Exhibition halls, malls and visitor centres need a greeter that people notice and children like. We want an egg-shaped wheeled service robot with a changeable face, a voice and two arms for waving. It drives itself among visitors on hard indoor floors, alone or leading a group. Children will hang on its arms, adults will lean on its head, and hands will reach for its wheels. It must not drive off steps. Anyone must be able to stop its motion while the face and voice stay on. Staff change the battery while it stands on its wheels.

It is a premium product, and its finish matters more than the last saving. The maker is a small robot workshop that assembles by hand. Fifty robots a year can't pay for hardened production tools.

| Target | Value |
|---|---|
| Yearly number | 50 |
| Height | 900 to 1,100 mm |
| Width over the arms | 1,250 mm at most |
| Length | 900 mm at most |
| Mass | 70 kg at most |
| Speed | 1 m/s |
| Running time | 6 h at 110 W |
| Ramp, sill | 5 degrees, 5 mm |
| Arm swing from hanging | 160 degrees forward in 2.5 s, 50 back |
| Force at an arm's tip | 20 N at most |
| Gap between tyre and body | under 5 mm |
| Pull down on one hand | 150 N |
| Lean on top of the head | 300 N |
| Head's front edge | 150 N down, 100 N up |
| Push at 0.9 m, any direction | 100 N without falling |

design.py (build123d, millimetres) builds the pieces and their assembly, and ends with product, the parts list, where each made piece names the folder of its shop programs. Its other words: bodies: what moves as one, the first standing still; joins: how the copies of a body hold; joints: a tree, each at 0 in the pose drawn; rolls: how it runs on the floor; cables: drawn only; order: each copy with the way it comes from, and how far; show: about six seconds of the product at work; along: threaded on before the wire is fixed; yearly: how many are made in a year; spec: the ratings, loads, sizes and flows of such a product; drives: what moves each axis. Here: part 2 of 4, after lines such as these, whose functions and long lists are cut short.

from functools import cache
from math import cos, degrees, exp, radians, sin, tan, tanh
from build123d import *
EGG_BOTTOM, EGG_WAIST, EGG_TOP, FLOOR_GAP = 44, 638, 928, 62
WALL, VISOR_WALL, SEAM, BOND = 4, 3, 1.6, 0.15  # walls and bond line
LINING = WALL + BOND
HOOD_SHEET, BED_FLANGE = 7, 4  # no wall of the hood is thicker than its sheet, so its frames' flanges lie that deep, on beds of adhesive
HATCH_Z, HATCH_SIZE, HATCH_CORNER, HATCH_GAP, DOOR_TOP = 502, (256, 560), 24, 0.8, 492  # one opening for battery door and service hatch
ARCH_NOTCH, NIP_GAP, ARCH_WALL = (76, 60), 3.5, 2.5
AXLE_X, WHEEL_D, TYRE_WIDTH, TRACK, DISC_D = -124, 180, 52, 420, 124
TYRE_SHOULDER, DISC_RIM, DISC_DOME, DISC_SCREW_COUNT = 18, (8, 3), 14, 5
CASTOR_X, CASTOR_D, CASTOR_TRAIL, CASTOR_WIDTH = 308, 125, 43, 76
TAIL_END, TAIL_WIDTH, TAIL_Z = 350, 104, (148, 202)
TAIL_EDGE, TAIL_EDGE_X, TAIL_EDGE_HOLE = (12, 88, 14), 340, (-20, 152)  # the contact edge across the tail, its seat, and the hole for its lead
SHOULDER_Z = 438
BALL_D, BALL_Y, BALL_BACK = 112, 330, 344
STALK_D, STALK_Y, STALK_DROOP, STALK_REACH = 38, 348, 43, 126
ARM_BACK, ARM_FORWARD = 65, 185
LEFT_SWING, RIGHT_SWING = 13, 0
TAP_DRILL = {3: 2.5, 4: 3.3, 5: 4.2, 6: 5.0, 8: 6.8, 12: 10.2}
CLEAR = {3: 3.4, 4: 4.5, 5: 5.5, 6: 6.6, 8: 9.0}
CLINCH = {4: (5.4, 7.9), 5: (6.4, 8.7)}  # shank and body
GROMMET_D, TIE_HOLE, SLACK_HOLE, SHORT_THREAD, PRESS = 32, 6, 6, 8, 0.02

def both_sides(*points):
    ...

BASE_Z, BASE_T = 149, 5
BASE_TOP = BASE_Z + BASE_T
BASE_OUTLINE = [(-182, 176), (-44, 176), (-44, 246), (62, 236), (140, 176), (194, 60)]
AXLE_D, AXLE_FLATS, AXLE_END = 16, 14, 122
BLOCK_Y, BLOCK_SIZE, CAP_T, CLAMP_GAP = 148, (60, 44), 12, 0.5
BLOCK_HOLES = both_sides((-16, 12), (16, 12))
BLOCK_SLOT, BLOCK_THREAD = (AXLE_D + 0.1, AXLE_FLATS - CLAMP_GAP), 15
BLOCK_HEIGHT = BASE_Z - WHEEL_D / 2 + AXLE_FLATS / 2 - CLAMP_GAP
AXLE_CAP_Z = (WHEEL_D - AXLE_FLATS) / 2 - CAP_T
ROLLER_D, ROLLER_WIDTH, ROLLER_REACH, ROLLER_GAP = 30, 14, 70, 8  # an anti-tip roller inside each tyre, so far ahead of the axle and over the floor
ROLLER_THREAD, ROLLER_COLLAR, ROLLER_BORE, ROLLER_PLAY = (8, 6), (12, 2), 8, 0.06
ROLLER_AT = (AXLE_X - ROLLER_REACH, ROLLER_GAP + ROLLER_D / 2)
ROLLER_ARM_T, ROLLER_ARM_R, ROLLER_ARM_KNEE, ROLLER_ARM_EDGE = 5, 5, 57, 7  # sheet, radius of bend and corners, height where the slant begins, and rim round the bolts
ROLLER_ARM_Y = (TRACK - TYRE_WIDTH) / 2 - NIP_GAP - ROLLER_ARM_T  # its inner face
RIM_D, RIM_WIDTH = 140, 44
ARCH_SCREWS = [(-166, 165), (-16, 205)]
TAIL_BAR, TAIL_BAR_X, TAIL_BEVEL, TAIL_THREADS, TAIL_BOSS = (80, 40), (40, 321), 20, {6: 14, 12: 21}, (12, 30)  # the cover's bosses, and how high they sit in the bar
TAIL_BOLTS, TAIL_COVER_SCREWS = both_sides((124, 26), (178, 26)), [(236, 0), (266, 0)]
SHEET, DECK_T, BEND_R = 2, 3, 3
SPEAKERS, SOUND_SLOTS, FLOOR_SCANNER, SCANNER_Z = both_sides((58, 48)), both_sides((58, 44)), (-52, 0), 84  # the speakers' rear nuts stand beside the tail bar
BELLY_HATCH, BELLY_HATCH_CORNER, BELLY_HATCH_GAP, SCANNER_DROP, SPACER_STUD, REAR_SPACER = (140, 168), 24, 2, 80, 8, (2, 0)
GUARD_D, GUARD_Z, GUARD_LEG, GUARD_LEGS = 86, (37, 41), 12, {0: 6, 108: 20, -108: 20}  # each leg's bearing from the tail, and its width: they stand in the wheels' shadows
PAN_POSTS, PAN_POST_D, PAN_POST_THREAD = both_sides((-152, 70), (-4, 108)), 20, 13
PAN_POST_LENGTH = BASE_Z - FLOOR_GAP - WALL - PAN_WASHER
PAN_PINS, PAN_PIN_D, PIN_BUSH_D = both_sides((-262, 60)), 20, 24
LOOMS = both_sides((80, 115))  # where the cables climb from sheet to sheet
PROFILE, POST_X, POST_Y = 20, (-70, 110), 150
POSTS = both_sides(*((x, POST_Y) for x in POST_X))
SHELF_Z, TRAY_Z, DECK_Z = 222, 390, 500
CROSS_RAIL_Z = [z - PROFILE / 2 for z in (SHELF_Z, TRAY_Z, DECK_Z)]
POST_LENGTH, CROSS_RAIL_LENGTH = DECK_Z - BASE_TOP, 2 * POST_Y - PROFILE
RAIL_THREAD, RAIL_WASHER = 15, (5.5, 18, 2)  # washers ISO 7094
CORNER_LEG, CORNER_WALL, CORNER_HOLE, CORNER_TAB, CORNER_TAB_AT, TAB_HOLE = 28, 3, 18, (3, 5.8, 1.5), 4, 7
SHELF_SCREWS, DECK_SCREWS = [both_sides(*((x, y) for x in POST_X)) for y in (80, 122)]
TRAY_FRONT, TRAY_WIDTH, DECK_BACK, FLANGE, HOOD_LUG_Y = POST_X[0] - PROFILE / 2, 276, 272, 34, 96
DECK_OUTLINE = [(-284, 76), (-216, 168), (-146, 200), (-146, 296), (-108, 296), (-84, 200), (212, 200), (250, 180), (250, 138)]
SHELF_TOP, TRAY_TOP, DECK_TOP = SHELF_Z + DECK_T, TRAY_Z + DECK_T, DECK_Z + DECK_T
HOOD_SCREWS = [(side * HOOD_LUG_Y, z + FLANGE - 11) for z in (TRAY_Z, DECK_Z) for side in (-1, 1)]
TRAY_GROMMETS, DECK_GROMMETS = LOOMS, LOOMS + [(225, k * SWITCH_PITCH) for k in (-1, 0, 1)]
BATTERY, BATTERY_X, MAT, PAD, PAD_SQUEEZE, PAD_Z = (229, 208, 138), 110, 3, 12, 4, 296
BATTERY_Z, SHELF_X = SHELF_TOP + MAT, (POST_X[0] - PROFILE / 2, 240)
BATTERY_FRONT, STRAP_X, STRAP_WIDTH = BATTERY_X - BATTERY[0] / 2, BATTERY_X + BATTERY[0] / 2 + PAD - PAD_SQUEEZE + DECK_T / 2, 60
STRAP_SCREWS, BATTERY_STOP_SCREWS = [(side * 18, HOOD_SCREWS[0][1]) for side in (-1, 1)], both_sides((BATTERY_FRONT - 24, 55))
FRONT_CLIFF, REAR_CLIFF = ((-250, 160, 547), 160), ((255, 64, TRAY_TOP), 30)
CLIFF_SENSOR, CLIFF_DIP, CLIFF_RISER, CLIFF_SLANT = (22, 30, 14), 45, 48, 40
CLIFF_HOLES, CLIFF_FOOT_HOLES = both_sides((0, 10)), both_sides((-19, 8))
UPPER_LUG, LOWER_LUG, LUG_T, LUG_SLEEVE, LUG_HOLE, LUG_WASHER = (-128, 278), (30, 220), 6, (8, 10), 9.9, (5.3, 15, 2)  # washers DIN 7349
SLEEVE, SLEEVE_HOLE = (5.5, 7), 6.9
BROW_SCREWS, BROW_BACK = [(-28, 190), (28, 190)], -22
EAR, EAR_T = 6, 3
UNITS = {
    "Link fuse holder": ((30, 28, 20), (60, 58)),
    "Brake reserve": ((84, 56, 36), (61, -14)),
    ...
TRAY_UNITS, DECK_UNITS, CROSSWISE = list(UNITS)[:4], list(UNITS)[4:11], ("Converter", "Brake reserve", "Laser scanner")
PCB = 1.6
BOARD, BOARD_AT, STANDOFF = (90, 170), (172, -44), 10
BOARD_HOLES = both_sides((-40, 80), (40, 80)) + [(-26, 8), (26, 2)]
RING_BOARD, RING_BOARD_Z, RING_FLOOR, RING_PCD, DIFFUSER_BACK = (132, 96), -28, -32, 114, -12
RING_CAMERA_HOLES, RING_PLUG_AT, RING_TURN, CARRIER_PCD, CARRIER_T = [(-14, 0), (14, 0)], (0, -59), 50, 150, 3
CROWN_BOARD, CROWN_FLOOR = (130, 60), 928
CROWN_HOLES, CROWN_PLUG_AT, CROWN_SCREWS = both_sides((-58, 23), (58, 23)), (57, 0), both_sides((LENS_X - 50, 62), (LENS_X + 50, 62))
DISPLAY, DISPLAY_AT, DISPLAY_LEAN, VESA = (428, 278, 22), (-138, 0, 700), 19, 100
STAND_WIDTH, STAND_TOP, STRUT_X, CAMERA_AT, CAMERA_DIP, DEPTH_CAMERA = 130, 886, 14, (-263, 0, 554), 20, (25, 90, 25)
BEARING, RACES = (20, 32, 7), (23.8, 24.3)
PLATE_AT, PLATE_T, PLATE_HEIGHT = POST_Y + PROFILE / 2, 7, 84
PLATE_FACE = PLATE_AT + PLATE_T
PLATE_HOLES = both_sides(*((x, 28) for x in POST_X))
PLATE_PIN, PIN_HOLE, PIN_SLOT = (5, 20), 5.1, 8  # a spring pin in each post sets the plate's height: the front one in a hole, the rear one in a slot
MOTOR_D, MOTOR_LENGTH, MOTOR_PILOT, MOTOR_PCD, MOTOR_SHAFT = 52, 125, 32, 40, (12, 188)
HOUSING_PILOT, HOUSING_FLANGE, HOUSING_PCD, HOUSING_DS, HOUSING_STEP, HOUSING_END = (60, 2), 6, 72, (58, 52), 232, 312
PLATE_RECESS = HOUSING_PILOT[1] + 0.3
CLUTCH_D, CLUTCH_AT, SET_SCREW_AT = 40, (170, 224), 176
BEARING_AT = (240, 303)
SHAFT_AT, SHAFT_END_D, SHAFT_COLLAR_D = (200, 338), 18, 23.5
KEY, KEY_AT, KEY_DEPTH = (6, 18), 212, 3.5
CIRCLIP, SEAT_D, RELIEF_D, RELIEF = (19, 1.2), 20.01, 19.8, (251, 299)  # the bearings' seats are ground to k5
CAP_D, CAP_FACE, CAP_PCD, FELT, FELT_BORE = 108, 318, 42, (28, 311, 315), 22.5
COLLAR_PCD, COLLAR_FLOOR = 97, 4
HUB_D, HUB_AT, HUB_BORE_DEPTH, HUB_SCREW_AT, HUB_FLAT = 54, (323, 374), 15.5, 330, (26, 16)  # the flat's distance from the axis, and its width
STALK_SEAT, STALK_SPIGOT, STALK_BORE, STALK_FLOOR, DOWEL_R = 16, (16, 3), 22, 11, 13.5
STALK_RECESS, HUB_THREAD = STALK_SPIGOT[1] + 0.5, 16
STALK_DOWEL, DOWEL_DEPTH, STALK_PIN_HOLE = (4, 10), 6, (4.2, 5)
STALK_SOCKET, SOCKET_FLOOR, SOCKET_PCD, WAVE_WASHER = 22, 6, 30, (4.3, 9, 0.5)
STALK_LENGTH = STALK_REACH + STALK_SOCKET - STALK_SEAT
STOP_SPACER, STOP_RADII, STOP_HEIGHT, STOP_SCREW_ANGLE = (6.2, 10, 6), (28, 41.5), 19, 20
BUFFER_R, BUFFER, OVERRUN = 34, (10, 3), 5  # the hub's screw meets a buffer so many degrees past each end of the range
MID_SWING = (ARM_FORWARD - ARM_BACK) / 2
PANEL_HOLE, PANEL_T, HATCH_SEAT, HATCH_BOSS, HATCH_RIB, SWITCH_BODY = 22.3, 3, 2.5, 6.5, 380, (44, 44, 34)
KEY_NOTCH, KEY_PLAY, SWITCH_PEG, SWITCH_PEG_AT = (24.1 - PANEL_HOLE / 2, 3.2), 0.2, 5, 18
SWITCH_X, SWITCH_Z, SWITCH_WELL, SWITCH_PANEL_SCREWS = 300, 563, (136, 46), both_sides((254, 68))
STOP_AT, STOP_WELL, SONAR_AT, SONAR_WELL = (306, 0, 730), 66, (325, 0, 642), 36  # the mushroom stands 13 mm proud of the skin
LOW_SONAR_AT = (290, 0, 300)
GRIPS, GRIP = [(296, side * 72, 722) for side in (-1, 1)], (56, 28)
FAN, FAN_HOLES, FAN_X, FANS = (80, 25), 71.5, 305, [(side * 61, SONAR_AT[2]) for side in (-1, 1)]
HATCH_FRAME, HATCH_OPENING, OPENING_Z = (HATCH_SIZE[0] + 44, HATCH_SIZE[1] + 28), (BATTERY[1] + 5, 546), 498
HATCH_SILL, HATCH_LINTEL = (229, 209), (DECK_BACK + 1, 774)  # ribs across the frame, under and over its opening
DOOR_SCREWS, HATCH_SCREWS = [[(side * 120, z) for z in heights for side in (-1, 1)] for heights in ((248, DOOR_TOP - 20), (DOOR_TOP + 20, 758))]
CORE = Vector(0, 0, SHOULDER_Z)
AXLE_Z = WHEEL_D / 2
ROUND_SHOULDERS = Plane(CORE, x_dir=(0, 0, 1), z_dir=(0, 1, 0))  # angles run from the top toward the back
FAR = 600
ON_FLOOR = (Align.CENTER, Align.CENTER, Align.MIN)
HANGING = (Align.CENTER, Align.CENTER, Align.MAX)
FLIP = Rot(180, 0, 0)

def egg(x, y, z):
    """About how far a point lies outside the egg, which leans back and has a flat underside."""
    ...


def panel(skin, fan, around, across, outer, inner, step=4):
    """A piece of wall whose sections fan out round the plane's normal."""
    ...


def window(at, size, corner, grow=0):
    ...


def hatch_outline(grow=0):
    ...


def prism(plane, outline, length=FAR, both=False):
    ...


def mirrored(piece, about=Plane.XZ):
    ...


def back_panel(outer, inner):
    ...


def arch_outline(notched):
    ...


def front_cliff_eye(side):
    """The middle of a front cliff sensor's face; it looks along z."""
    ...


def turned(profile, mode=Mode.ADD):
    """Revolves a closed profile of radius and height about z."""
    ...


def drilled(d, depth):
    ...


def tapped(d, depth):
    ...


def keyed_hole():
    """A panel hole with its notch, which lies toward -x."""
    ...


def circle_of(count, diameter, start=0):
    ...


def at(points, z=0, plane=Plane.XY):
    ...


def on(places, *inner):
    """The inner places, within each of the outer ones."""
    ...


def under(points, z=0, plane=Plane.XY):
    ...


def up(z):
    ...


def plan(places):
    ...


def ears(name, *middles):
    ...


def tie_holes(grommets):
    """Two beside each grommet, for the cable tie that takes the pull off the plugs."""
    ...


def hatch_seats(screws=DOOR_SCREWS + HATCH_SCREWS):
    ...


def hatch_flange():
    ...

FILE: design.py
def make_hatch_frame():
    """Bedded round the hood's opening with its ledge at the hatch's depth from the outside."""
    with BuildPart() as frame:
        for y, z in HOOD_SCREWS:
            with BuildSketch(Plane.XY.offset(z)):
                Polygon(*[(DECK_BACK + u, y + v * y / abs(y)) for u, v in ((0, -10), (0, 24), (60, 24), (60, 14), (LUG_T + 4, 14), (LUG_T, 10), (LUG_T, -10))], align=None)
            extrude(amount=16, both=True)
        with Locations([(DECK_BACK, side * (HOOD_LUG_Y + 19), HOOD_SCREWS[0][1]) for side in (-1, 1)]):
            Box(60, 10, HATCH_RIB, align=(Align.MIN, Align.CENTER, Align.MIN))
        with BuildSketch(Plane.XZ):
            with Locations(HATCH_SILL, HATCH_LINTEL):
                Polygon((0, 0), (50, 0), (50, 10), (10, 10), align=None)  # the slope passes the battery tray as the hood comes down
        extrude(amount=HOOD_LUG_Y + 19, both=True)
        add(back_panel(-60, HOOD_SHEET + 2), mode=Mode.SUBTRACT)
        ledge = back_panel(LINING, HOOD_SHEET + 1) & prism(Plane.YZ, hatch_outline(-1))
        add(ledge - prism(Plane.YZ, window((0, OPENING_Z), HATCH_OPENING, 4)))
        add((back_panel(HOOD_SHEET, HOOD_SHEET + BED_FLANGE) & hatch_flange()) - prism(Plane.YZ, window((0, OPENING_Z), HATCH_OPENING, 4, 0.5)))
        with Locations(hatch_seats()):
            with Locations((0, 0, -6)):
                Cylinder(9, 12, align=HANGING)
                drilled(5, 10)
            drilled(14, HATCH_BOSS)
        with Locations(at(HOOD_SCREWS, DECK_BACK + LUG_T, Plane.YZ)):
            drilled(LUG_HOLE, LUG_T)
    return frame.part


def fan_screws():
    return [(y + side * FAN_HOLES / 2, z + side * FAN_HOLES / 2) for y, z in FANS for side in (-1, 1)]


def hatch_skin(side):
    """What fills the hood's opening over the door's top edge (1) or under it (-1)."""
    whole = back_panel(0, WALL) & prism(Plane.YZ, hatch_outline(-HATCH_GAP))
    return whole.split(Plane((0, 0, DOOR_TOP), z_dir=(0, 0, side)).offset(HATCH_GAP / 2))


def hatch_bosses(screws):
    with Locations(hatch_seats(screws)):
        with Locations((0, 0, -2)):
            Cylinder(6, HATCH_BOSS - 2, align=HANGING)
        with Locations((0, 0, 2)):
            drilled(8.5, 2 + HATCH_SEAT)
            drilled(CLEAR[4], 2 + HATCH_BOSS)


def make_battery_door():
    """With a well for the low sonar."""
    floor, well = Plane.YZ.offset(LOW_SONAR_AT[0]), (LOW_SONAR_AT[1:], (SONAR_WELL,) * 2, SONAR_WELL / 2 - 1)
    with BuildPart() as door:
        add(prism(floor.offset(-PANEL_T), window(*well, PANEL_T), 40))
        add(back_panel(-50, WALL / 2), mode=Mode.SUBTRACT)
        add(hatch_skin(-1))
        add(prism(floor, window(*well)), mode=Mode.SUBTRACT)
        with Locations(Pos(LOW_SONAR_AT) * Rot(0, 90, 0)):
            drilled(PANEL_HOLE, PANEL_T)
        hatch_bosses(DOOR_SCREWS)
        with Locations(CLIFF_SENSORS[2:]):
            Cylinder(11, 120, align=ON_FLOOR, mode=Mode.SUBTRACT)
    return door.part


def make_service_hatch():
    """With wells for the stop button and the sonar, two grips, an open well round the switch panel, and ducts and louvres for the fans."""
    wells = [(STOP_AT, (STOP_WELL,) * 2), (SONAR_AT, (SONAR_WELL,) * 2), ((SWITCH_X + 2 + PANEL_T, 0, SWITCH_Z), SWITCH_WELL), *((grip, GRIP) for grip in GRIPS)]
    wells = [(Plane.YZ.offset(x), (y, z), size, min(size) / 2 - 1) for (x, y, z), size in wells]
    with BuildPart() as hatch:
        for floor, *outline in wells:
            add(prism(floor.offset(-PANEL_T), window(*outline, PANEL_T), 40))
        for fan in FANS:
            add(prism(Plane.YZ.offset(FAN_X), window(fan, (FAN[0] + 2, FAN[0] + 2), 5), 30))
        add(back_panel(-50, WALL / 2), mode=Mode.SUBTRACT)
        add(hatch_skin(1))
        for depths, z, height in (((WALL / 2, WALL + 2), DOOR_TOP + 5, 6), ((WALL + 0.3, WALL + 5), DOOR_TOP + 1, 14)):  # a lip behind the door's edge
            add(back_panel(*depths) & prism(Plane.YZ, window((0, z), (HATCH_OPENING[0] - 4, height), 2)))
        for floor, *outline in wells:
            add(prism(floor.offset(-PANEL_T * (SWITCH_WELL in outline)), window(*outline)), mode=Mode.SUBTRACT)
        with BuildSketch(mode=Mode.PRIVATE) as ducts:
            with Locations(*FANS):
                Circle(FAN[0] / 2 - 2)
        add(prism(Plane.YZ.offset(FAN_X), ducts.sketch, 30) - back_panel(-40, WALL - 0.6), mode=Mode.SUBTRACT)
        with BuildSketch(Plane.YZ.offset(FAN_X)):
            with Locations(*FANS):
                with GridLocations(0, 9, 1, 6):
                    SlotOverall(56, 5)
        extrude(amount=40, mode=Mode.SUBTRACT)
        with Locations(Pos(STOP_AT) * Rot(0, 90, 0)):
            keyed_hole()
        with Locations(Pos(SONAR_AT) * Rot(0, 90, 0)):
            drilled(PANEL_HOLE, PANEL_T)
        with Locations(under(fan_screws(), FAN_X, Plane.YZ)):
            drilled(5, 10)
        hatch_bosses(HATCH_SCREWS)
    return hatch.part


def make_tail_cover():
    low, high = TAIL_Z
    with BuildPart() as cover:
        for wall, mode in ((0, Mode.ADD), (3, Mode.SUBTRACT)):
            with BuildPart(mode=mode) as block:
                for z, end, width in ((low, TAIL_END, TAIL_WIDTH), (high - wall, TAIL_END - 30, TAIL_WIDTH - 12)):
                    with BuildSketch(Plane.XY.offset(z)):
                        with Locations((end - wall, 0)):
                            RectangleRounded(200, width - 2 * wall, 16 - wall, align=(Align.MAX, Align.CENTER))
                loft()
                fillet(block.edges().group_by(Axis.Z)[-1], 7 - wall)
                split(bisect_by=Plane.YZ.offset(TAIL_EDGE_X - wall), keep=Keep.BOTTOM)  # the contact edge's seat
        split(bisect_by=Plane.YZ.offset(204))
        with Locations(at([TAIL_EDGE_HOLE], TAIL_EDGE_X, Plane.YZ)):
            drilled(4, 4)
        with Locations(at(TAIL_COVER_SCREWS, BASE_TOP + TAIL_BOSS[1])):
            Cylinder(TAIL_BOSS[0] / 2, high - BASE_TOP - TAIL_BOSS[1] - 1, align=ON_FLOOR)
            Cylinder(2.5, 12, align=ON_FLOOR, mode=Mode.SUBTRACT)
    return cover.part


SCANNER_SEATS = at(ears("Laser scanner", FLOOR_SCANNER), SCANNER_Z - EAR_T)
SPACER_FEET = under(ears("Wheel driver"), BASE_Z - EAR_T) + under([REAR_SPACER], BASE_Z)  # the front two hold the wheel driver too
BELLY_HATCH_SEATS = on(SPACER_FEET, up(SCANNER_DROP + WALL))


def make_belly_hatch():
    """Carries the floor scanner over a guard, and hangs on the base, not on the pan. Three screws let it drop out of a standing robot, which bares the hub motors' plugs."""
    (length, width, _), (low, high) = UNITS["Laser scanner"][0], GUARD_Z
    with BuildPart() as hatch:
        with Locations((*FLOOR_SCANNER, low)):
            Cylinder(GUARD_D / 2 + 2, high - low, align=ON_FLOOR)
        chamfer(hatch.edges().sort_by(Axis.Z)[0], 2.5)
        add(prism(Plane.XY.offset(FLOOR_GAP), window(FLOOR_SCANNER, BELLY_HATCH, BELLY_HATCH_CORNER), WALL))
        for bearing, across in GUARD_LEGS.items():
            with Locations(Pos(*FLOOR_SCANNER, high) * Rot(0, 0, bearing) * Pos((GUARD_D - GUARD_LEG) / 2, 0)):
                Box(GUARD_LEG, across, FLOOR_GAP - high, align=ON_FLOOR)
        with Locations(SCANNER_SEATS):
            Cylinder(5, SCANNER_Z - EAR_T - FLOOR_GAP, align=HANGING)
            drilled(5, 10)
        add(prism(Plane.XY.offset(FLOOR_GAP), window(FLOOR_SCANNER, (length, width), 3, 0.5), WALL), mode=Mode.SUBTRACT)
        with Locations((*REAR_SPACER, FLOOR_GAP)):
            Cylinder(7.5, WALL + EAR_T, align=ON_FLOOR)
            Cylinder(4.5, EAR_T, align=ON_FLOOR, mode=Mode.SUBTRACT)
        with Locations(BELLY_HATCH_SEATS):
            drilled(CLEAR[4], WALL)
    return hatch.part


DISC_SCREWS = circle_of(DISC_SCREW_COUNT, DISC_D - DISC_RIM[0])


def make_hub_disc():
    """A dome with a flat rim, which is screwed to the motor's face inside the tyre's lip."""
    rim, foot, flat = DISC_D / 2, DISC_D / 2 - DISC_RIM[0], DISC_RIM[1]
    with BuildPart() as disc:
        with BuildSketch(Plane.XZ):
            with BuildLine():
                Polyline((foot - 3, flat), (foot - 3, 0), (rim, 0), (rim, flat), (foot, flat), (foot - 0.5, flat + 1.5))
                TangentArc((0, DISC_DOME), (foot - 0.5, flat + 1.5), tangent=(1, 0))
                TangentArc((0, DISC_DOME - 2.2), (foot - 3, flat), tangent=(1, 0))
                Line((0, DISC_DOME - 2.2), (0, DISC_DOME))
            make_face()
        revolve(axis=Axis.Z)
        with Locations(at(DISC_SCREWS, flat)):
            drilled(CLEAR[3], flat)
    return disc.part


def wheel_room(gap):
    """What the right wheel and its disc sweep, and that much more."""
    with BuildPart() as room:
        Cylinder(WHEEL_D / 2 + gap, TYRE_WIDTH + 2 * gap)
        fillet(room.edges().filter_by(GeomType.CIRCLE), TYRE_SHOULDER + gap)
        with Locations(up(TYRE_WIDTH / 2 + gap)):
            Cone(DISC_D / 2, DISC_D / 6, (RIM_WIDTH - TYRE_WIDTH) / 2 + DISC_DOME, align=ON_FLOOR)
    return WHEELS[1] * Rot(0, 0, 90) * room.part


@cache
def make_right_arch_liner():
    """Fills the arch and follows the tyre so closely that no child's finger is drawn in."""
    belly = lambda outer, inner: panel(egg, ROUND_SHOULDERS, (170, 234), (14, 50), outer, inner)
    with BuildSketch() as outline:
        add(arch_outline(notched=False))
        offset(amount=-SEAM)
    with BuildPart() as liner:
        add(belly(-10, WALL) & prism(Plane.XY, outline.sketch))
        add(wheel_room(NIP_GAP + ARCH_WALL))
        add(belly(-140, 0), mode=Mode.SUBTRACT)
        with BuildSketch(Plane.XY.offset(BASE_Z - LUG_T)):  # two ears under the base
            for screw, turn in zip(ARCH_SCREWS, (90, 180)):
                with Locations(Pos(screw) * Rot(0, 0, turn)):
                    SlotCenterPoint((20, 0), (0, 0), 20)
                    Circle(CLEAR[4] / 2, mode=Mode.SUBTRACT)
        extrude(amount=LUG_T)
        add(wheel_room(NIP_GAP), mode=Mode.SUBTRACT)
        with BuildSketch(Plane.XZ.offset(-TRACK / 2)):  # a slot for the axle
            SlotCenterPoint((AXLE_X, 0), (AXLE_X, AXLE_Z), AXLE_D + 6)
        extrude(amount=TYRE_WIDTH, mode=Mode.SUBTRACT)
    return liner.part


def make_left_arch_liner():
    return mirrored(make_right_arch_liner())


# ---------------------------------------------------------------- base and frame
def mirrored_outline(half, corner):
    with BuildSketch() as outline:
        Polygon(*[(x, -y) for x, y in half], *reversed(half), align=None)
        fillet(outline.vertices(), corner)
    return outline.sketch


BLOCK_BOLTS = [(AXLE_X + x, side * BLOCK_Y + y) for side in (-1, 1) for x, y in BLOCK_HOLES]
INNER_CAP_BOLTS, OUTER_CAP_BOLTS = [[(x, y) for x, y in BLOCK_BOLTS if (abs(y) > BLOCK_Y) == outer] for outer in (False, True)]
ROLLER_ARM_WIDTH, ROLLER_ARM_START = 2 * (BLOCK_HOLES[-1][0] + ROLLER_ARM_EDGE), OUTER_CAP_BOLTS[-1][1] - ROLLER_ARM_EDGE
ROLLER_SEATS = [Pos(ROLLER_AT[0], side * ROLLER_ARM_Y, ROLLER_AT[1]) * Rot(side * 90, 0, 0) for side in (-1, 1)]
POST_FEET = [Pos(x, y, BASE_TOP) * Rot(0, 0, 180 * (x > 0)) * Pos(PROFILE / 2, 0) for x, y in POSTS]  # where the corner brackets stand
SPEAKER_PLACES = [Pos(x, y, BASE_Z) * Rot(0, 0, 90 if y > 0 else -90) * FLIP for x, y in SPEAKERS]
SPEAKER_SEATS = on(SPEAKER_PLACES, *at(ears("Speaker", (0, 0)), EAR_T))
SPEAKER_BOLTS = plan(SPEAKER_SEATS)
BASE_THREADS = {4: plan(SPACER_FEET) + ears("Voltage clamp") + both_sides(*ARCH_SCREWS), 5: both_sides(LOWER_LUG) + plan(on(POST_FEET, Pos(CORNER_HOLE, 0)))}
TAIL_HOLES = {6: TAIL_BOLTS, 12: [(CASTOR_X, 0)]}


def make_base_plate():
    with BuildPart() as plate:
        with BuildSketch():
            add(mirrored_outline(BASE_OUTLINE, 10))
            for d, points in [(CLEAR[6], BLOCK_BOLTS + TAIL_BOLTS), (CLEAR[5], POSTS + PAN_POSTS), (CLEAR[4], SPEAKER_BOLTS), (TAB_HOLE, plan(on(POST_FEET, Pos(CORNER_TAB_AT, 0)))), (GROMMET_D, LOOMS), (TIE_HOLE, tie_holes(LOOMS)), *BASE_THREADS.items()]:
                with Locations(*points):
                    Circle(d / 2, mode=Mode.SUBTRACT)
        extrude(amount=BASE_T)
    return plate.part


def make_axle_block():
    """Its slot is shallower than the axle's flats, so that the cap squeezes them."""
    with BuildPart() as block:
        Box(*BLOCK_SIZE, BLOCK_HEIGHT, align=ON_FLOOR)
        Box(BLOCK_SLOT[0], BLOCK_SIZE[1], BLOCK_SLOT[1], align=ON_FLOOR, mode=Mode.SUBTRACT)
        with Locations(at(BLOCK_HOLES, BLOCK_HEIGHT) + under(BLOCK_HOLES)):
            tapped(6, BLOCK_THREAD)
    return block.part


def make_axle_cap():
    with BuildPart() as cap:
        with BuildSketch():
            Rectangle(*BLOCK_SIZE)
            with Locations(*BLOCK_HOLES):
                Circle(CLEAR[6] / 2, mode=Mode.SUBTRACT)
        extrude(amount=CAP_T)
    return cap.part


def roller_arm_outline(top):
    """From the side: a strip that slants down to a round nose at the roller."""
    knee, standing = Vector(AXLE_X, ROLLER_ARM_KNEE), (Align.CENTER, Align.MIN)
    slant = (knee - Vector(ROLLER_AT)).normalized()
    with BuildSketch() as outline:
        SlotCenterPoint(knee, ROLLER_AT, ROLLER_ARM_WIDTH * slant.Y)
        with Locations(knee):
            Rectangle(FAR, FAR, align=standing, mode=Mode.SUBTRACT)
            Rectangle(ROLLER_ARM_WIDTH, top - knee.Y, align=standing)
        fillet(outline.vertices().group_by(Axis.Y)[-2], ROLLER_ARM_R)
    return outline.sketch


@cache
def make_right_roller_arm():
    """Hangs on the axle cap's outer bolts, close beside the tyre's inner face. If the robot pitches forward it lands on the rollers, and the tyres lose the grip that would tip it further."""
    leg, flange = ROLLER_ARM_Y + ROLLER_ARM_T / 2, AXLE_CAP_Z - ROLLER_ARM_T / 2
    with BuildPart() as arm:
        add(bent_strip(Plane.YZ, [(ROLLER_ARM_START, flange), (leg, flange), (leg, 0)], ROLLER_ARM_T, FAR, ROLLER_ARM_R))
        add(prism(Plane.XZ, roller_arm_outline(FAR), both=True), mode=Mode.INTERSECT)
        fillet(arm.edges().filter_by(Axis.Z).group_by(Axis.Y)[0], ROLLER_ARM_R)
        with Locations(at(OUTER_CAP_BOLTS[2:], AXLE_CAP_Z)):
            drilled(CLEAR[6], ROLLER_ARM_T)
        with Locations(ROLLER_SEATS[1]):
            drilled(ROLLER_THREAD[0], ROLLER_ARM_T)
    return arm.part


def make_left_roller_arm():
    return mirrored(make_right_roller_arm())


def make_tail_bar():
    """Carries the castor. It is of steel: with the battery it gives 93 Nm about the wheels (92 with both arms forward), against 89 Nm at their peak torque and 45 Nm from their brakes."""
    with BuildPart() as bar:
        with BuildSketch(Plane.YZ.offset(TAIL_BAR_X[0])):
            Rectangle(*TAIL_BAR, align=(Align.CENTER, Align.MIN))
        extrude(amount=FAR)
        split(bisect_by=Plane(Pos(TAIL_BAR_X[1], 0, TAIL_BAR[1] / 2) * Rot(0, 90 - TAIL_BEVEL, 0)), keep=Keep.BOTTOM)
        for d, points in TAIL_HOLES.items():
            with Locations(under(points)):
                tapped(d, TAIL_THREADS[d])
        with Locations(at(TAIL_COVER_SCREWS, TAIL_BAR[1])):
            drilled(TAIL_BOSS[0] + 1, TAIL_BAR[1] - TAIL_BOSS[1])
            drilled(CLEAR[4], TAIL_BAR[1])
    return bar.part


def make_pan_post():
    with BuildPart() as post:
        Cylinder(PAN_POST_D / 2, PAN_POST_LENGTH, align=ON_FLOOR)
        with Locations(Pos(0, 0, PAN_POST_LENGTH), FLIP):
            tapped(5, PAN_POST_THREAD)
    return post.part


def profile_outline():
    half = PROFILE / 2
    lip = [(half, half - 1), (half, 3.1), (half - 1.8, 3.1), (half - 1.8, 5.5), (half - 3.4, 5.5), (half - 6.1, 2.8)]
    side = [(x, -y) for x, y in lip] + lip[::-1]
    return [(round(x * cos(a) - y * sin(a), 3), round(x * sin(a) + y * cos(a), 3)) for a in map(radians, range(0, 360, 90)) for x, y in side]


def profile_length(length, ends, cross_holes=()):
    with BuildPart() as bar:
        with BuildSketch():
            Polygon(*profile_outline(), align=None)
            Circle(TAP_DRILL[5] / 2, mode=Mode.SUBTRACT)
        extrude(amount=length)
        with Locations([FLIP, Pos(0, 0, length)][:ends]):
            drilled(5, RAIL_THREAD)
        for z, d in cross_holes:
            with Locations(Plane((0, 0, z), z_dir=(0, 1, 0)).offset(PROFILE / 2)):
                drilled(d, PROFILE)
    return bar.part


POST_HOLES = [(z - BASE_TOP, CLEAR[5]) for z in CROSS_RAIL_Z] + [(SHOULDER_Z - BASE_TOP, PLATE_PIN[0])]


def make_post():
    return profile_length(POST_LENGTH, 1, POST_HOLES)


def make_cross_rail():
    return profile_length(CROSS_RAIL_LENGTH, 2)

def bent_strip(plane, path, thickness, width, radius=BEND_R):
    """Sheet bent along a path through the middle of its thickness."""
    points = [Vector(p) for p in path]
    lefts = [Vector(0, 0, 1).cross(b - a).normalized() for a, b in zip(points, points[1:])]
    mitres = [(a + b) * thickness / 2 / (1 + a.dot(b)) for a, b in zip([lefts[0], *lefts], [*lefts, lefts[-1]])]
    with BuildSketch() as section:
        Polygon(*[p - m for p, m in zip(points, mitres)], *[p + m for p, m in zip(points, mitres)][::-1], align=None)
        for point, mitre, before, after in zip(points[1:], mitres[1:], lefts, lefts[1:]):
            inward = mitre if before.cross(after).Z > 0 else -mitre
            fillet(section.vertices().sort_by_distance(point + inward)[0], radius)
            fillet(section.vertices().sort_by_distance(point - inward)[0], radius + thickness)
    return prism(plane, section.sketch, width / 2, both=True)


SCREEN = Plane(DISPLAY_AT, x_dir=(0, -1, 0), z_dir=(-cos(radians(DISPLAY_LEAN)), 0, sin(radians(DISPLAY_LEAN))))
STAND_BACK = -DISPLAY[2] - DECK_T


def behind_screen(depth, z):
    return (DISPLAY_AT[0] - depth / cos(radians(DISPLAY_LEAN)) + (z - DISPLAY_AT[2]) * tan(radians(DISPLAY_LEAN)), z)


def deck_path(front, z):
    return [(front, z + DECK_T / 2), (DECK_BACK - DECK_T / 2, z + DECK_T / 2), (DECK_BACK - DECK_T / 2, z + FLANGE)]


def side_view(*places):
    return [(place.position.X, place.position.Z) for place in places]


FOOT_Z, SHELF_HALF, STRAP_BACK, STRAP_KNEE = DECK_TOP + DECK_T / 2, BATTERY[1] / 2 + 1 + DECK_T / 2, DECK_BACK + DECK_T / 2, TRAY_Z - 18
CAMERA = Pos(CAMERA_AT) * Rot(0, -CAMERA_DIP, 0)
CAMERA_SHELF = side_view(CAMERA * Pos(-12, 0, -SHEET / 2), CAMERA * Pos(16, 0, -SHEET / 2))
CLIFF_FEET = [Pos(x, side * y, z) * Rot(0, 0, side * look) for (x, y, z), look in [REAR_CLIFF] for side in (-1, 1)]
CLIFF_KNEE = up(CLIFF_RISER) * Rot(0, 90 + CLIFF_DIP, 0)
CLIFF_SEAT = CLIFF_KNEE * Pos(CLIFF_SENSOR[0] / 2 + 2 - CLIFF_SLANT, 0, SHEET / 2)
CLIFF_SENSORS = [front_cliff_eye(side) * up(-CLIFF_SENSOR[2]) for side in (-1, 1)] + [foot * CLIFF_SEAT * Rot(0, 0, 180 * (foot.position.Y < 0)) for foot in CLIFF_FEET]  # each looks along its z
STRIPS = {  # plane of the section, path, thickness
    "Battery tray": (Plane.YZ.offset(sum(SHELF_X) / 2), [(side * SHELF_HALF, SHELF_Z + z) for side, z in ((-1, 32), (-1, DECK_T / 2), (1, DECK_T / 2), (1, 32))], DECK_T),
    "Battery stop": (Plane.XZ, [(BATTERY_FRONT - x, SHELF_TOP + z) for x, z in ((56, DECK_T / 2), (DECK_T / 2, DECK_T / 2), (DECK_T / 2, 50))], DECK_T),
    "Battery strap": (Plane.XZ, [(STRAP_X, SHELF_Z - 3), (STRAP_X, STRAP_KNEE - STRAP_BACK + STRAP_X), (STRAP_BACK, STRAP_KNEE), (STRAP_BACK, TRAY_Z + FLANGE)], DECK_T),
    "Power tray": (Plane.XZ, deck_path(TRAY_FRONT, TRAY_Z), DECK_T),
    "Computer deck": (Plane.XZ, deck_path(DECK_OUTLINE[0][0], DECK_Z), DECK_T),
    "Switch panel": (Plane.XZ, [(SWITCH_PANEL_SCREWS[0][0] - 9, DECK_Z - DECK_T / 2), (SWITCH_X - DECK_T / 2, DECK_Z - DECK_T / 2), (SWITCH_X - DECK_T / 2, SWITCH_Z + 30)], DECK_T),
    "Display stand": (Plane.XZ, [(-120, FOOT_Z), behind_screen(STAND_BACK + DECK_T / 2, FOOT_Z), behind_screen(STAND_BACK + DECK_T / 2, STAND_TOP)], DECK_T),
    "Display strut": (Plane.XZ, [(STRUT_X + 40, FOOT_Z), (STRUT_X, FOOT_Z), behind_screen(STAND_BACK - DECK_T / 2, 712), behind_screen(STAND_BACK - DECK_T / 2, 753)], DECK_T),
    "Camera bracket": (Plane.XZ, [*CAMERA_SHELF, behind_screen(SHEET / 2 - DISPLAY[2], CAMERA_SHELF[1][1]), behind_screen(SHEET / 2 - DISPLAY[2], 522)], SHEET),
    "Cliff bracket": (Plane.XZ, [(-28, SHEET / 2), (0, SHEET / 2), *side_view(CLIFF_KNEE, CLIFF_KNEE * Pos(-CLIFF_SLANT, 0))], SHEET),
}
STAND_FEET, STRUT_FEET = both_sides((-140, 45)), both_sides((STRUT_X + 26, 45))
VESA_LOW, VESA_HIGH = [[(side * VESA / 2, up * VESA / 2) for side in (-1, 1)] for up in (-1, 1)]
BRACKET_HOLES, CAMERA_HOLES = [(-20, -170), (20, -170)], both_sides((0, 22.5))
TRAY_EARS, DECK_EARS = [[point for name in names for point in ears(name)] for names in (TRAY_UNITS, DECK_UNITS)]
REAR_CLIFF_SCREWS = plan(on(CLIFF_FEET, *at(CLIFF_FOOT_HOLES)))


def make_battery_tray():
    """With door and strap off, the battery slides out of it backward while the robot stands on its wheels."""
    with BuildPart() as tray:
        add(bent_strip(*STRIPS["Battery tray"], SHELF_X[1] - SHELF_X[0]))
        for d, points in ((SLACK_HOLE, SHELF_SCREWS), (CLINCH[5][0], BATTERY_STOP_SCREWS)):
            with Locations(at(points, SHELF_TOP)):
                drilled(d, DECK_T)
        with BuildSketch(Plane.XY.offset(SHELF_Z)):
            with Locations((STRAP_X - 0.2, 0)):
                SlotCenterToCenter(STRAP_WIDTH, DECK_T + 0.6, rotation=90)
        extrude(amount=DECK_T, mode=Mode.SUBTRACT)
    return tray.part


def make_battery_stop():
    with BuildPart() as stop:
        add(bent_strip(*STRIPS["Battery stop"], 2 * BATTERY_STOP_SCREWS[1][1] + 30))
        with Locations(under(BATTERY_STOP_SCREWS, SHELF_TOP)):
            drilled(SLACK_HOLE, DECK_T)
    return stop.part


def make_battery_strap():
    """Its foot hooks into the tray's slot, and its two screws draw the pad against the battery."""
    with BuildPart() as strap:
        add(bent_strip(*STRIPS["Battery strap"], STRAP_WIDTH))
        with Locations(under(STRAP_SCREWS, DECK_BACK, Plane.YZ)):
            drilled(SLACK_HOLE, DECK_T)
    return strap.part


def flat_pad(length, width, thickness, holes=()):
    with BuildPart() as pad:
        with BuildSketch():
            RectangleRounded(length, width, 5)
            for hole in holes:
                with Locations(hole):
                    Circle(6, mode=Mode.SUBTRACT)
        extrude(amount=thickness)
    return pad.part


def make_battery_mat():
    """The battery slides on it, over the screws' heads."""
    return flat_pad(BATTERY[0] - 8, BATTERY[1] - 7, MAT, [(x - BATTERY_X, y) for x, y in SHELF_SCREWS[2:]])


def make_strap_pad():
    return flat_pad(STRAP_WIDTH, STRAP_WIDTH, PAD)


def make_switch_panel():
    """Keeps the main switch, the brake release and the charging socket on the frame when the hatch comes off."""
    with BuildPart() as piece:
        add(bent_strip(*STRIPS["Switch panel"], SWITCH_WELL[0] + 20))
        with Locations(at(SWITCH_PANEL_SCREWS, DECK_Z)):
            drilled(CLINCH[5][0], DECK_T)
        with Locations(SWITCH, RELEASE, CHARGER):
            keyed_hole()
        with Locations(SWITCH * Pos(SWITCH_PEG_AT, 0)):
            drilled(SWITCH_PEG + KEY_PLAY, PANEL_T)
    return piece.part


@cache
def make_cliff_bracket():
    with BuildPart() as bracket:
        add(bent_strip(*STRIPS["Cliff bracket"], CLIFF_SENSOR[1]))
        for d, places in ((CLEAR[4], at(CLIFF_FOOT_HOLES, SHEET)), (CLEAR[3], on([CLIFF_SEAT], *at(CLIFF_HOLES)))):
            with Locations(places):
                drilled(d, SHEET)
    return bracket.part


def deck_holes(nuts, grommets, top):
    for d, points in ((SLACK_HOLE, DECK_SCREWS), (GROMMET_D, grommets), (TIE_HOLE, tie_holes(grommets)), (CLINCH[4][0], nuts)):
        with Locations(at(points, top)):
            drilled(d, DECK_T)
    with Locations(at([(y, z) for y, z in HOOD_SCREWS + STRAP_SCREWS if 0 < z - top < FLANGE], DECK_BACK, Plane.YZ)):
        drilled(CLINCH[5][0], DECK_T)


BOARD_POSTS = [(BOARD_AT[0] + x, BOARD_AT[1] + y) for x, y in BOARD_HOLES]


def make_power_tray():
    with BuildPart() as tray:
        add(bent_strip(*STRIPS["Power tray"], TRAY_WIDTH))
        deck_holes(TRAY_EARS + REAR_CLIFF_SCREWS, TRAY_GROMMETS, TRAY_TOP)
        with Locations(at(BOARD_POSTS, TRAY_TOP)):
            drilled(4.2, DECK_T)
    return tray.part


def deck_outline(back):
    return mirrored_outline([*DECK_OUTLINE, (back, DECK_OUTLINE[-1][1])], 8)


def make_computer_deck():
    with BuildPart() as deck:
        add(bent_strip(*STRIPS["Computer deck"], 2 * FAR))
        add(prism(Plane.XY, deck_outline(FAR)), mode=Mode.INTERSECT)
        deck_holes(DECK_EARS, DECK_GROMMETS, DECK_TOP)
        for d, points in ((CLINCH[5][0], both_sides(UPPER_LUG)), (6.5, STAND_FEET + STRUT_FEET), (SLACK_HOLE, SWITCH_PANEL_SCREWS), (PIN_BUSH_D, PAN_PINS)):
            with Locations(at(points, DECK_TOP)):
                drilled(d, DECK_T)
    return deck.part


def make_display_stand():
    with BuildPart() as stand:
        add(bent_strip(*STRIPS["Display stand"], STAND_WIDTH))
        with Locations(at(STAND_FEET, DECK_TOP + DECK_T) + at(BROW_SCREWS, -DISPLAY[2], SCREEN)):
            drilled(CLINCH[5][0], DECK_T)
        with Locations(at(VESA_LOW + VESA_HIGH + BRACKET_HOLES, -DISPLAY[2], SCREEN)):
            drilled(4.8, DECK_T)
    return stand.part


def make_display_strut():
    with BuildPart() as strut:
        add(bent_strip(*STRIPS["Display strut"], STAND_WIDTH))
        with Locations(at(STRUT_FEET, DECK_TOP + DECK_T)):
            drilled(CLINCH[5][0], DECK_T)
        with Locations(at(VESA_HIGH, STAND_BACK, SCREEN)):
            drilled(4.8, DECK_T)
    return strut.part


def make_camera_bracket():
    with BuildPart() as bracket:
        add(bent_strip(*STRIPS["Camera bracket"], 62))
        with Locations(at(BRACKET_HOLES, SHEET - DISPLAY[2], SCREEN)):
            drilled(CLINCH[4][0], SHEET)
        with Locations(on([CAMERA], *at(CAMERA_HOLES))):
            drilled(CLEAR[3], SHEET)
    return bracket.part


def make_display_mask():
    """Hides the panel's corners, so that the face is oval."""
    with BuildPart() as mask:
        with BuildSketch():
            RectangleRounded(*DISPLAY[:2], 12)
            RectangleRounded(DISPLAY[0] - 22, DISPLAY[1] - 24, 105, mode=Mode.SUBTRACT)
        extrude(amount=1)
    return mask.part


def bare_board(outline, holes):
    with BuildPart() as board:
        with BuildSketch():
            add(outline)
            with Locations(*holes):
                Circle(1.6, mode=Mode.SUBTRACT)
        extrude(amount=PCB)
    return board.part


def make_base_controller_board():
    return bare_board(window((0, 0), BOARD, 3), BOARD_HOLES)


def make_crown_lamp_board():
    return bare_board(window((0, 0), CROWN_BOARD, 3), CROWN_HOLES)


def make_ring_lamp_board():
    with BuildSketch() as outline:
        Circle(RING_BOARD[0] / 2)
        Circle(RING_BOARD[1] / 2, mode=Mode.SUBTRACT)
    return bare_board(outline.sketch, circle_of(3, RING_PCD, RING_TURN))


# ---------------------------------------------------------------- shoulder: z runs outward, y toward the hand
SHOULDERS = [Pos(CORE) * Rot(0, 0, turn) * Rot(-90, 0, 0) for turn in (180, 0)]
CAP_PLACES = [shoulder * Rot(0, 0, side * MID_SWING) for shoulder, side in zip(SHOULDERS, (-1, 1))]
ARMS = [SHOULDERS[0] * Rot(0, 0, -LEFT_SWING), SHOULDERS[1] * Rot(0, 0, RIGHT_SWING)]
STALK_FOOT = Plane((0, 0, STALK_Y), x_dir=(1, 0, 0), z_dir=(0, sin(radians(STALK_DROOP)), cos(radians(STALK_DROOP)))).offset(STALK_SEAT)
STOP_ANGLE = 180 - (ARM_FORWARD + ARM_BACK) / 2 - OVERRUN
STOP_FACES = [Rot(0, 0, -side * STOP_ANGLE) * Pos(-side * (STOP_SPACER[1] / 2 + BUFFER[1]), BUFFER_R, HUB_SCREW_AT) * Rot(0, -side * 90, 0) for side in (-1, 1)]  # each looks into the block
STOP_SCREWS = [(side * sum(STOP_RADII) / 2 * sin(radians(STOP_SCREW_ANGLE)), sum(STOP_RADII) / 2 * cos(radians(STOP_SCREW_ANGLE))) for side in (-1, 1)]
CAP_SCREWS = circle_of(3, CAP_PCD, 90)
HOUSING_THREADS = circle_of(3, CAP_PCD, 90 + MID_SWING)
HUB_SEAT, SHAFT_THREAD = [Pos(0, -r, HUB_SCREW_AT) * Rot(90, 0, 0) for r in (HUB_FLAT[0], SHAFT_END_D / 2)]
LEAD = 0.5


def make_shoulder_plate():
    with BuildPart() as plate:
        with Locations((sum(POST_X) / 2, 0, PLATE_AT)):
            Box(POST_X[1] - POST_X[0] + PROFILE, PLATE_HEIGHT, PLATE_T, align=ON_FLOOR)
        with Locations((0, 0, PLATE_FACE)):
            drilled(MOTOR_PILOT, PLATE_T)
            drilled(HOUSING_PILOT[0], PLATE_RECESS)
        for d, points in ((SLACK_HOLE, PLATE_HOLES), (CLEAR[5], circle_of(4, MOTOR_PCD, 45)), (5, circle_of(4, HOUSING_PCD, 45)), (PIN_HOLE, [(POST_X[0], 0)])):
            with Locations(at(points, PLATE_FACE)):
                drilled(d, PLATE_T)
        with BuildSketch(Plane.XY.offset(PLATE_AT)):
            with Locations((POST_X[1], 0)):
                SlotOverall(PIN_SLOT, PIN_HOLE)
        extrude(amount=PLATE_T, mode=Mode.SUBTRACT)
    return plate.part


HOUSING_START = PLATE_FACE - HOUSING_PILOT[1]
HOUSING_OUTSIDE = [(HOUSING_DS[1] / 2 - LEAD, HOUSING_END), (HOUSING_DS[1] / 2, HOUSING_END - LEAD), (HOUSING_DS[1] / 2, HOUSING_STEP + 9), (HOUSING_DS[0] / 2, HOUSING_STEP + 4),
                   (HOUSING_DS[0] / 2, PLATE_FACE + HOUSING_FLANGE), (PLATE_HEIGHT / 2, PLATE_FACE + HOUSING_FLANGE)]
HOUSING_FOOT = [(HOUSING_PILOT[0] / 2 - LEAD, HOUSING_START), (HOUSING_PILOT[0] / 2 - 0.025, HOUSING_START + LEAD), (HOUSING_PILOT[0] / 2 - 0.025, PLATE_FACE), (PLATE_HEIGHT / 2, PLATE_FACE)]
HOUSING_SEAT = [(BEARING[1] / 2 + LEAD, HOUSING_END), (BEARING[1] / 2, HOUSING_END - LEAD), (BEARING[1] / 2, BEARING_AT[0]), (14.5, BEARING_AT[0])]
HOUSING_ROOM = [(25.5, HOUSING_START), (25.5, HOUSING_STEP), (14.5, HOUSING_STEP)]


def make_shoulder_housing():
    with BuildPart() as housing:
        turned(HOUSING_FOOT + HOUSING_OUTSIDE[::-1] + HOUSING_SEAT + HOUSING_ROOM[::-1])
        with Locations(at(circle_of(4, HOUSING_PCD, 45), PLATE_FACE + HOUSING_FLANGE)):
            drilled(CLEAR[5], HOUSING_FLANGE)
        with Locations(at(HOUSING_THREADS, HOUSING_END)):
            tapped(4, SHORT_THREAD)
    return housing.part


SHAFT_SHOULDER = BEARING_AT[1] + BEARING[2]
SHAFT_INNER = [(SHAFT_END_D / 2 - LEAD, SHAFT_AT[0]), (SHAFT_END_D / 2 - 0.015, SHAFT_AT[0] + LEAD), (SHAFT_END_D / 2 - 0.015, CLUTCH_AT[1] + 0.5), (BEARING[0] / 2 - LEAD, CLUTCH_AT[1] + 0.5),
               (SEAT_D / 2, CLUTCH_AT[1] + 1), (SEAT_D / 2, SHAFT_SHOULDER), (SHAFT_COLLAR_D / 2, SHAFT_SHOULDER)]
SHAFT_RELIEF = [(SEAT_D - RELIEF_D / 2, RELIEF[0] - 2), (RELIEF_D / 2, RELIEF[0] + 2), (RELIEF_D / 2, RELIEF[1] - 2), (SEAT_D - RELIEF_D / 2, RELIEF[1] + 2)]
SHAFT_OUTER = [(SHAFT_END_D / 2 - LEAD, SHAFT_AT[1]), (SHAFT_END_D / 2 - 0.015, SHAFT_AT[1] - LEAD), (SHAFT_END_D / 2 - 0.015, HUB_AT[0]), (SHAFT_COLLAR_D / 2, HUB_AT[0])]
GROOVE = (BEARING_AT[0] - CIRCLIP[1] - 0.1, BEARING_AT[0])


def make_shoulder_shaft():
    with BuildPart() as shaft:
        turned([(0, SHAFT_AT[0]), *SHAFT_INNER, *SHAFT_OUTER[::-1], (0, SHAFT_AT[1])])
        turned(SHAFT_RELIEF, Mode.SUBTRACT)
        turned([(CIRCLIP[0] / 2, GROOVE[0]), (BEARING[0], GROOVE[0]), (BEARING[0], GROOVE[1]), (CIRCLIP[0] / 2, GROOVE[1])], Mode.SUBTRACT)
        with BuildSketch(Plane.XZ.offset(SHAFT_END_D / 2 - KEY_DEPTH)):
            with Locations((0, KEY_AT)):
                SlotOverall(KEY[1], KEY[0], rotation=90)
        extrude(amount=KEY[0], mode=Mode.SUBTRACT)
        with Locations(SHAFT_THREAD):
            drilled(6, SHAFT_END_D)
    return shaft.part


def ring(bore, outside, length, z=0):
    with BuildPart() as piece:
        with BuildSketch(Plane.XY.offset(z)):
            Circle(outside / 2)
            Circle(bore / 2, mode=Mode.SUBTRACT)
        extrude(amount=length)
    return piece.part


SPACER = (BEARING[0] + 0.25, SHAFT_COLLAR_D, BEARING_AT[1] - BEARING_AT[0] - BEARING[2])


def make_bearing_spacer():
    return ring(*SPACER)


CAP_NOSE = SHAFT_SHOULDER + 0.2
CAP_OUTSIDE = [(BEARING[1] / 2 - LEAD, CAP_NOSE), (BEARING[1] / 2 - 0.025, CAP_NOSE + LEAD), (BEARING[1] / 2 - 0.025, HOUSING_END), (CAP_D / 2, HOUSING_END), (CAP_D / 2, CAP_FACE)]
CAP_INSIDE = [(FELT[0] / 2, CAP_NOSE), (FELT[0] / 2, FELT[2]), (SHAFT_COLLAR_D / 2 + 0.5, FELT[2]), (SHAFT_COLLAR_D / 2 + 0.5, CAP_FACE)]


def make_bearing_cap():
    """Shuts the bearings in, and carries felt ring, stop block and collar."""
    with BuildPart() as cap:
        turned(CAP_OUTSIDE + CAP_INSIDE[::-1])
        for d, points in ((CLEAR[4], CAP_SCREWS), (4, circle_of(3, COLLAR_PCD, 90)), (5, STOP_SCREWS)):
            with Locations(at(points, CAP_FACE)):
                drilled(d, CAP_FACE - HOUSING_END)
    return cap.part


def make_stop_block():
    """Backs the two buffers that the hub's screw meets when a hand forces the arm past its range."""
    with BuildPart() as block:
        add(ring(2 * STOP_RADII[0], 2 * STOP_RADII[1], STOP_HEIGHT, CAP_FACE))
        for face in STOP_FACES:
            split(bisect_by=Plane(face))
        with Locations(at(STOP_SCREWS, CAP_FACE + STOP_HEIGHT)):
            drilled(9.3, STOP_HEIGHT - LUG_T)
            drilled(SLEEVE_HOLE, STOP_HEIGHT)
    return block.part


def make_arm_hub():
    """One cross screw draws the shaft against the bore; its head and spacer are the arm's stop."""
    with BuildPart() as hub:
        with BuildSketch(Plane.XY.offset(HUB_AT[0])):
            Circle(HUB_D / 2)
        extrude(amount=HUB_AT[1] - HUB_AT[0])
        with Locations(Pos(0, 0, HUB_AT[0]) * FLIP):
            drilled(SHAFT_END_D, HUB_BORE_DEPTH)
        rims = hub.edges().filter_by(GeomType.CIRCLE).group_by(Axis.Z)
        chamfer(rims[0] + rims[-1], LEAD)
        split(bisect_by=STALK_FOOT, keep=Keep.BOTTOM)
        with Locations(STALK_FOOT):
            drilled(STALK_SPIGOT[0], STALK_RECESS)
            tapped(8, HUB_THREAD)
            with Locations((DOWEL_R, 0)):
                drilled(STALK_DOWEL[0] - PRESS, DOWEL_DEPTH)
                drilled(STALK_DOWEL[0] - 0.2, DOWEL_DEPTH + 0.6)
        with Locations(HUB_SEAT):
            Box(HUB_D, HUB_FLAT[1], HUB_D, align=ON_FLOOR, mode=Mode.SUBTRACT)
            drilled(CLEAR[6], HUB_FLAT[0])
    return hub.part


STALK_NOSE = [(STALK_SPIGOT[0] / 2 - LEAD, -STALK_SPIGOT[1]), (STALK_SPIGOT[0] / 2 - 0.04, LEAD - STALK_SPIGOT[1]), (STALK_SPIGOT[0] / 2 - 0.04, 0), (STALK_D / 2, 0)]


def make_stalk():
    with BuildPart() as stalk:
        turned([(0, -STALK_SPIGOT[1]), *STALK_NOSE, (STALK_D / 2, STALK_LENGTH - LEAD), (STALK_D / 2 - LEAD, STALK_LENGTH), (0, STALK_LENGTH)])
        with Locations((0, 0, STALK_LENGTH)):
            drilled(STALK_BORE, STALK_LENGTH - STALK_FLOOR)
            drilled(CLEAR[8], STALK_LENGTH + STALK_SPIGOT[1])
            with Locations(*circle_of(3, SOCKET_PCD, 270)):
                tapped(4, SHORT_THREAD)
        with Locations(Pos(DOWEL_R, 0, 0) * FLIP):
            drilled(*STALK_PIN_HOLE)
    return stalk.part


def make_shoulder_ball():
    """A cap on the hub; the stalk passes through it and keeps it there."""
    with BuildPart() as ball:
        with Locations((0, 0, BALL_Y)):
            Sphere(BALL_D / 2, rotation=(0, 90, 0))
        with BuildPart(mode=Mode.SUBTRACT):
            with Locations((0, 0, BALL_Y)):
                Sphere(BALL_D / 2 - 2.5, rotation=(0, 90, 0))
            add(ring(HUB_D + 0.4, HUB_D + 5, BALL_D, BALL_Y), mode=Mode.SUBTRACT)  # sleeve
            add(ring(HUB_D + 2, BALL_D, BALL_D, HUB_AT[1] - 1.5), mode=Mode.SUBTRACT)
        split(bisect_by=Plane.XY.offset(BALL_BACK))
        with Locations(STALK_FOOT.offset(-2)):
            Cylinder(STALK_D / 2 + 0.25, BALL_D, align=ON_FLOOR, mode=Mode.SUBTRACT)
    return ball.part


# ---------------------------------------------------------------- bought units
def make_hub_motor_stator():
    end = AXLE_END - TRACK / 2
    with BuildPart() as stator:
        turned([(0, end), (AXLE_D / 2, end), (AXLE_D / 2, -4), (44, -4), (44, -14), (61, -14), (61, 14), (44, 14), (44, 4), (AXLE_D / 2, 4), (AXLE_D / 2, 19), (0, 19)])
        with Locations((0, AXLE_FLATS / 2 + 2, end), (0, -AXLE_FLATS / 2 - 2, end)):
            Box(AXLE_D, 4, BLOCK_Y + BLOCK_SIZE[1] / 2 - AXLE_END, align=ON_FLOOR, mode=Mode.SUBTRACT)
    return stator.part


def make_hub_motor_rotor():
    half, seat = RIM_WIDTH / 2, AXLE_D / 2 + 0.03
    with BuildPart() as rotor:
        turned([(seat, -half), (RIM_D / 2, -half), (RIM_D / 2, half), (0, half), (0, 19.1), (seat, 19.1), (seat, 4.1), (20, 4.1), (20, 15), (61.6, 15), (61.6, -15), (20, -15), (20, -4.1), (seat, -4.1)])
        with Locations(at(DISC_SCREWS, half)):
            drilled(3, 6)
    return rotor.part


def tyre(bore, outside, width, shoulder):
    with BuildPart() as piece:
        Cylinder(outside / 2, width)
        fillet(piece.edges().filter_by(GeomType.CIRCLE), shoulder)
        Cylinder(bore / 2, width, mode=Mode.SUBTRACT)
    return piece.part


def make_tyre():
    with BuildPart() as piece:
        add(tyre(DISC_D + 2, WHEEL_D, TYRE_WIDTH, TYRE_SHOULDER))
        Cylinder(RIM_D / 2, RIM_WIDTH, mode=Mode.SUBTRACT)
    return piece.part


CASTOR_BLADE, CASTOR_TYRE, CASTOR_STEM, CASTOR_HEXAGON = 18, (98, 28), 18, (22, 12)


def make_castor_stem():
    with BuildPart() as stem:
        turned([(0, 108), (8, 108), (8, BASE_TOP), (6, BASE_TOP), (6, BASE_TOP + CASTOR_STEM), (0, BASE_TOP + CASTOR_STEM)])
        with BuildSketch(Plane.XY.offset(BASE_TOP)):
            RegularPolygon(CASTOR_HEXAGON[0] / 2, 6, major_radius=False)
        extrude(amount=-CASTOR_HEXAGON[1])
    return stem.part


def make_castor_body():
    top, axle = BASE_TOP - CASTOR_HEXAGON[1] - 0.05, CASTOR_D / 2
    with BuildPart() as body:
        with BuildSketch(Plane.XZ):
            with Locations((CASTOR_TRAIL, axle)):
                Circle(axle - 4)
            Polygon((-16, axle), (CASTOR_TRAIL + 20, axle + 52), (16, top - 8), (-16, top - 8), align=None)
        extrude(amount=CASTOR_BLADE / 2, both=True)
        with Locations((0, 0, top)):
            Cylinder(22, 15, align=HANGING)
            drilled(16.06, top - 107.5)
        with Locations((CASTOR_TRAIL, 0, axle)):
            Cylinder(6.03, CASTOR_BLADE, rotation=(90, 0, 0), mode=Mode.SUBTRACT)
    return body.part


def make_castor_wheel():
    inner, outer, rim = CASTOR_BLADE / 2 + 0.2, CASTOR_WIDTH / 2, CASTOR_TYRE[0] / 2
    half = [(6, inner), (rim, inner), (rim, outer), (rim - 7, outer), (rim - 9, outer - 2), (0, outer + 1)]
    with BuildPart() as wheel:
        turned([(r, -z) for r, z in reversed(half)] + half)
    return wheel.part


def make_castor_tyre():
    return tyre(CASTOR_TYRE[0], CASTOR_D, CASTOR_TYRE[1], 8)


def make_roller_stud():
    (collar, height), journal = ROLLER_COLLAR, ROLLER_BORE - ROLLER_PLAY
    low, high = height - ROLLER_PLAY, height + ROLLER_WIDTH + ROLLER_PLAY
    return socket_screw(*ROLLER_THREAD, [(collar / 2, 0), (collar / 2, low), (journal / 2, low), (journal / 2, high), (collar / 2, high), (collar / 2, high + height)], 4)


def make_tip_roller():
    return tyre(ROLLER_BORE, ROLLER_D, ROLLER_WIDTH, 2)


def make_shoulder_motor():
    back = PLATE_AT - MOTOR_LENGTH
    with BuildPart() as motor:
        turned([(0, back), (MOTOR_D / 2, back), (MOTOR_D / 2, back + 28), (23, back + 28), (23, PLATE_AT - 52), (MOTOR_D / 2, PLATE_AT - 52), (MOTOR_D / 2, PLATE_AT),
                (MOTOR_PILOT / 2 - 0.02, PLATE_AT), (MOTOR_PILOT / 2 - 0.02, PLATE_AT + 3), (0, PLATE_AT + 3)])
        with Locations((0, 0, PLATE_AT + 3)):
            drilled(MOTOR_SHAFT[0] + 0.06, 23.05)
        with Locations(at(circle_of(4, MOTOR_PCD, 45), PLATE_AT)):
            drilled(5, 10)
        with Locations((MOTOR_D / 2, 0, back + 14)):
            Box(12, 24, 14)
    return motor.part


def make_shoulder_motor_shaft():
    with BuildPart() as shaft:
        with Locations((0, 0, MOTOR_SHAFT[1])):
            Cylinder(MOTOR_SHAFT[0] / 2, MOTOR_SHAFT[1] - PLATE_AT + 20, align=HANGING)
        with Locations((0, -5.5, MOTOR_SHAFT[1] - 2)):
            Box(4, 4, 14, align=HANGING)
    return shaft.part


SET_SCREW = Pos(0, 14, SET_SCREW_AT) * Rot(-90, 0, 0)


def make_slip_clutch():
    start, end = CLUTCH_AT
    with BuildPart() as clutch:
        turned([(0, start), (14, start), (14, start + 12), (CLUTCH_D / 2, start + 12), (CLUTCH_D / 2, end - 14), (17, end - 14), (17, end), (0, end)])
        for z, length, d, key, reach in ((start, MOTOR_SHAFT[1] - start, MOTOR_SHAFT[0], 4, 7.8), (SHAFT_AT[0] - 1, end - SHAFT_AT[0] + 1, SHAFT_END_D, KEY[0], 11.8)):
            with BuildSketch(Plane.XY.offset(z)):
                Circle(d / 2 + 0.01)
                Rectangle(key + 0.03, reach, align=(Align.CENTER, Align.MAX))
            extrude(amount=length, mode=Mode.SUBTRACT)
        with Locations(SET_SCREW):
            drilled(4, 9)
    return clutch.part


def make_circlip():
    with BuildPart() as circlip:
        with BuildSketch():
            Circle(RACES[0] / 2)
            Circle(CIRCLIP[0] / 2, mode=Mode.SUBTRACT)
            Rectangle(3, RACES[0], align=(Align.CENTER, Align.MIN), mode=Mode.SUBTRACT)
        extrude(amount=CIRCLIP[1])
    return circlip.part


def make_shaft_key():
    with BuildPart() as key:
        with BuildSketch(Plane.XZ.offset(SHAFT_END_D / 2 - KEY_DEPTH)):
            with Locations((0, KEY_AT)):
                SlotOverall(KEY[1], KEY[0], rotation=90)
        extrude(amount=KEY[0])
    return key.part


def make_buffer():
    with BuildPart() as buffer:
        Cone(0.42 * BUFFER[0], BUFFER[0] / 2, BUFFER[1], align=HANGING)
    return buffer.part
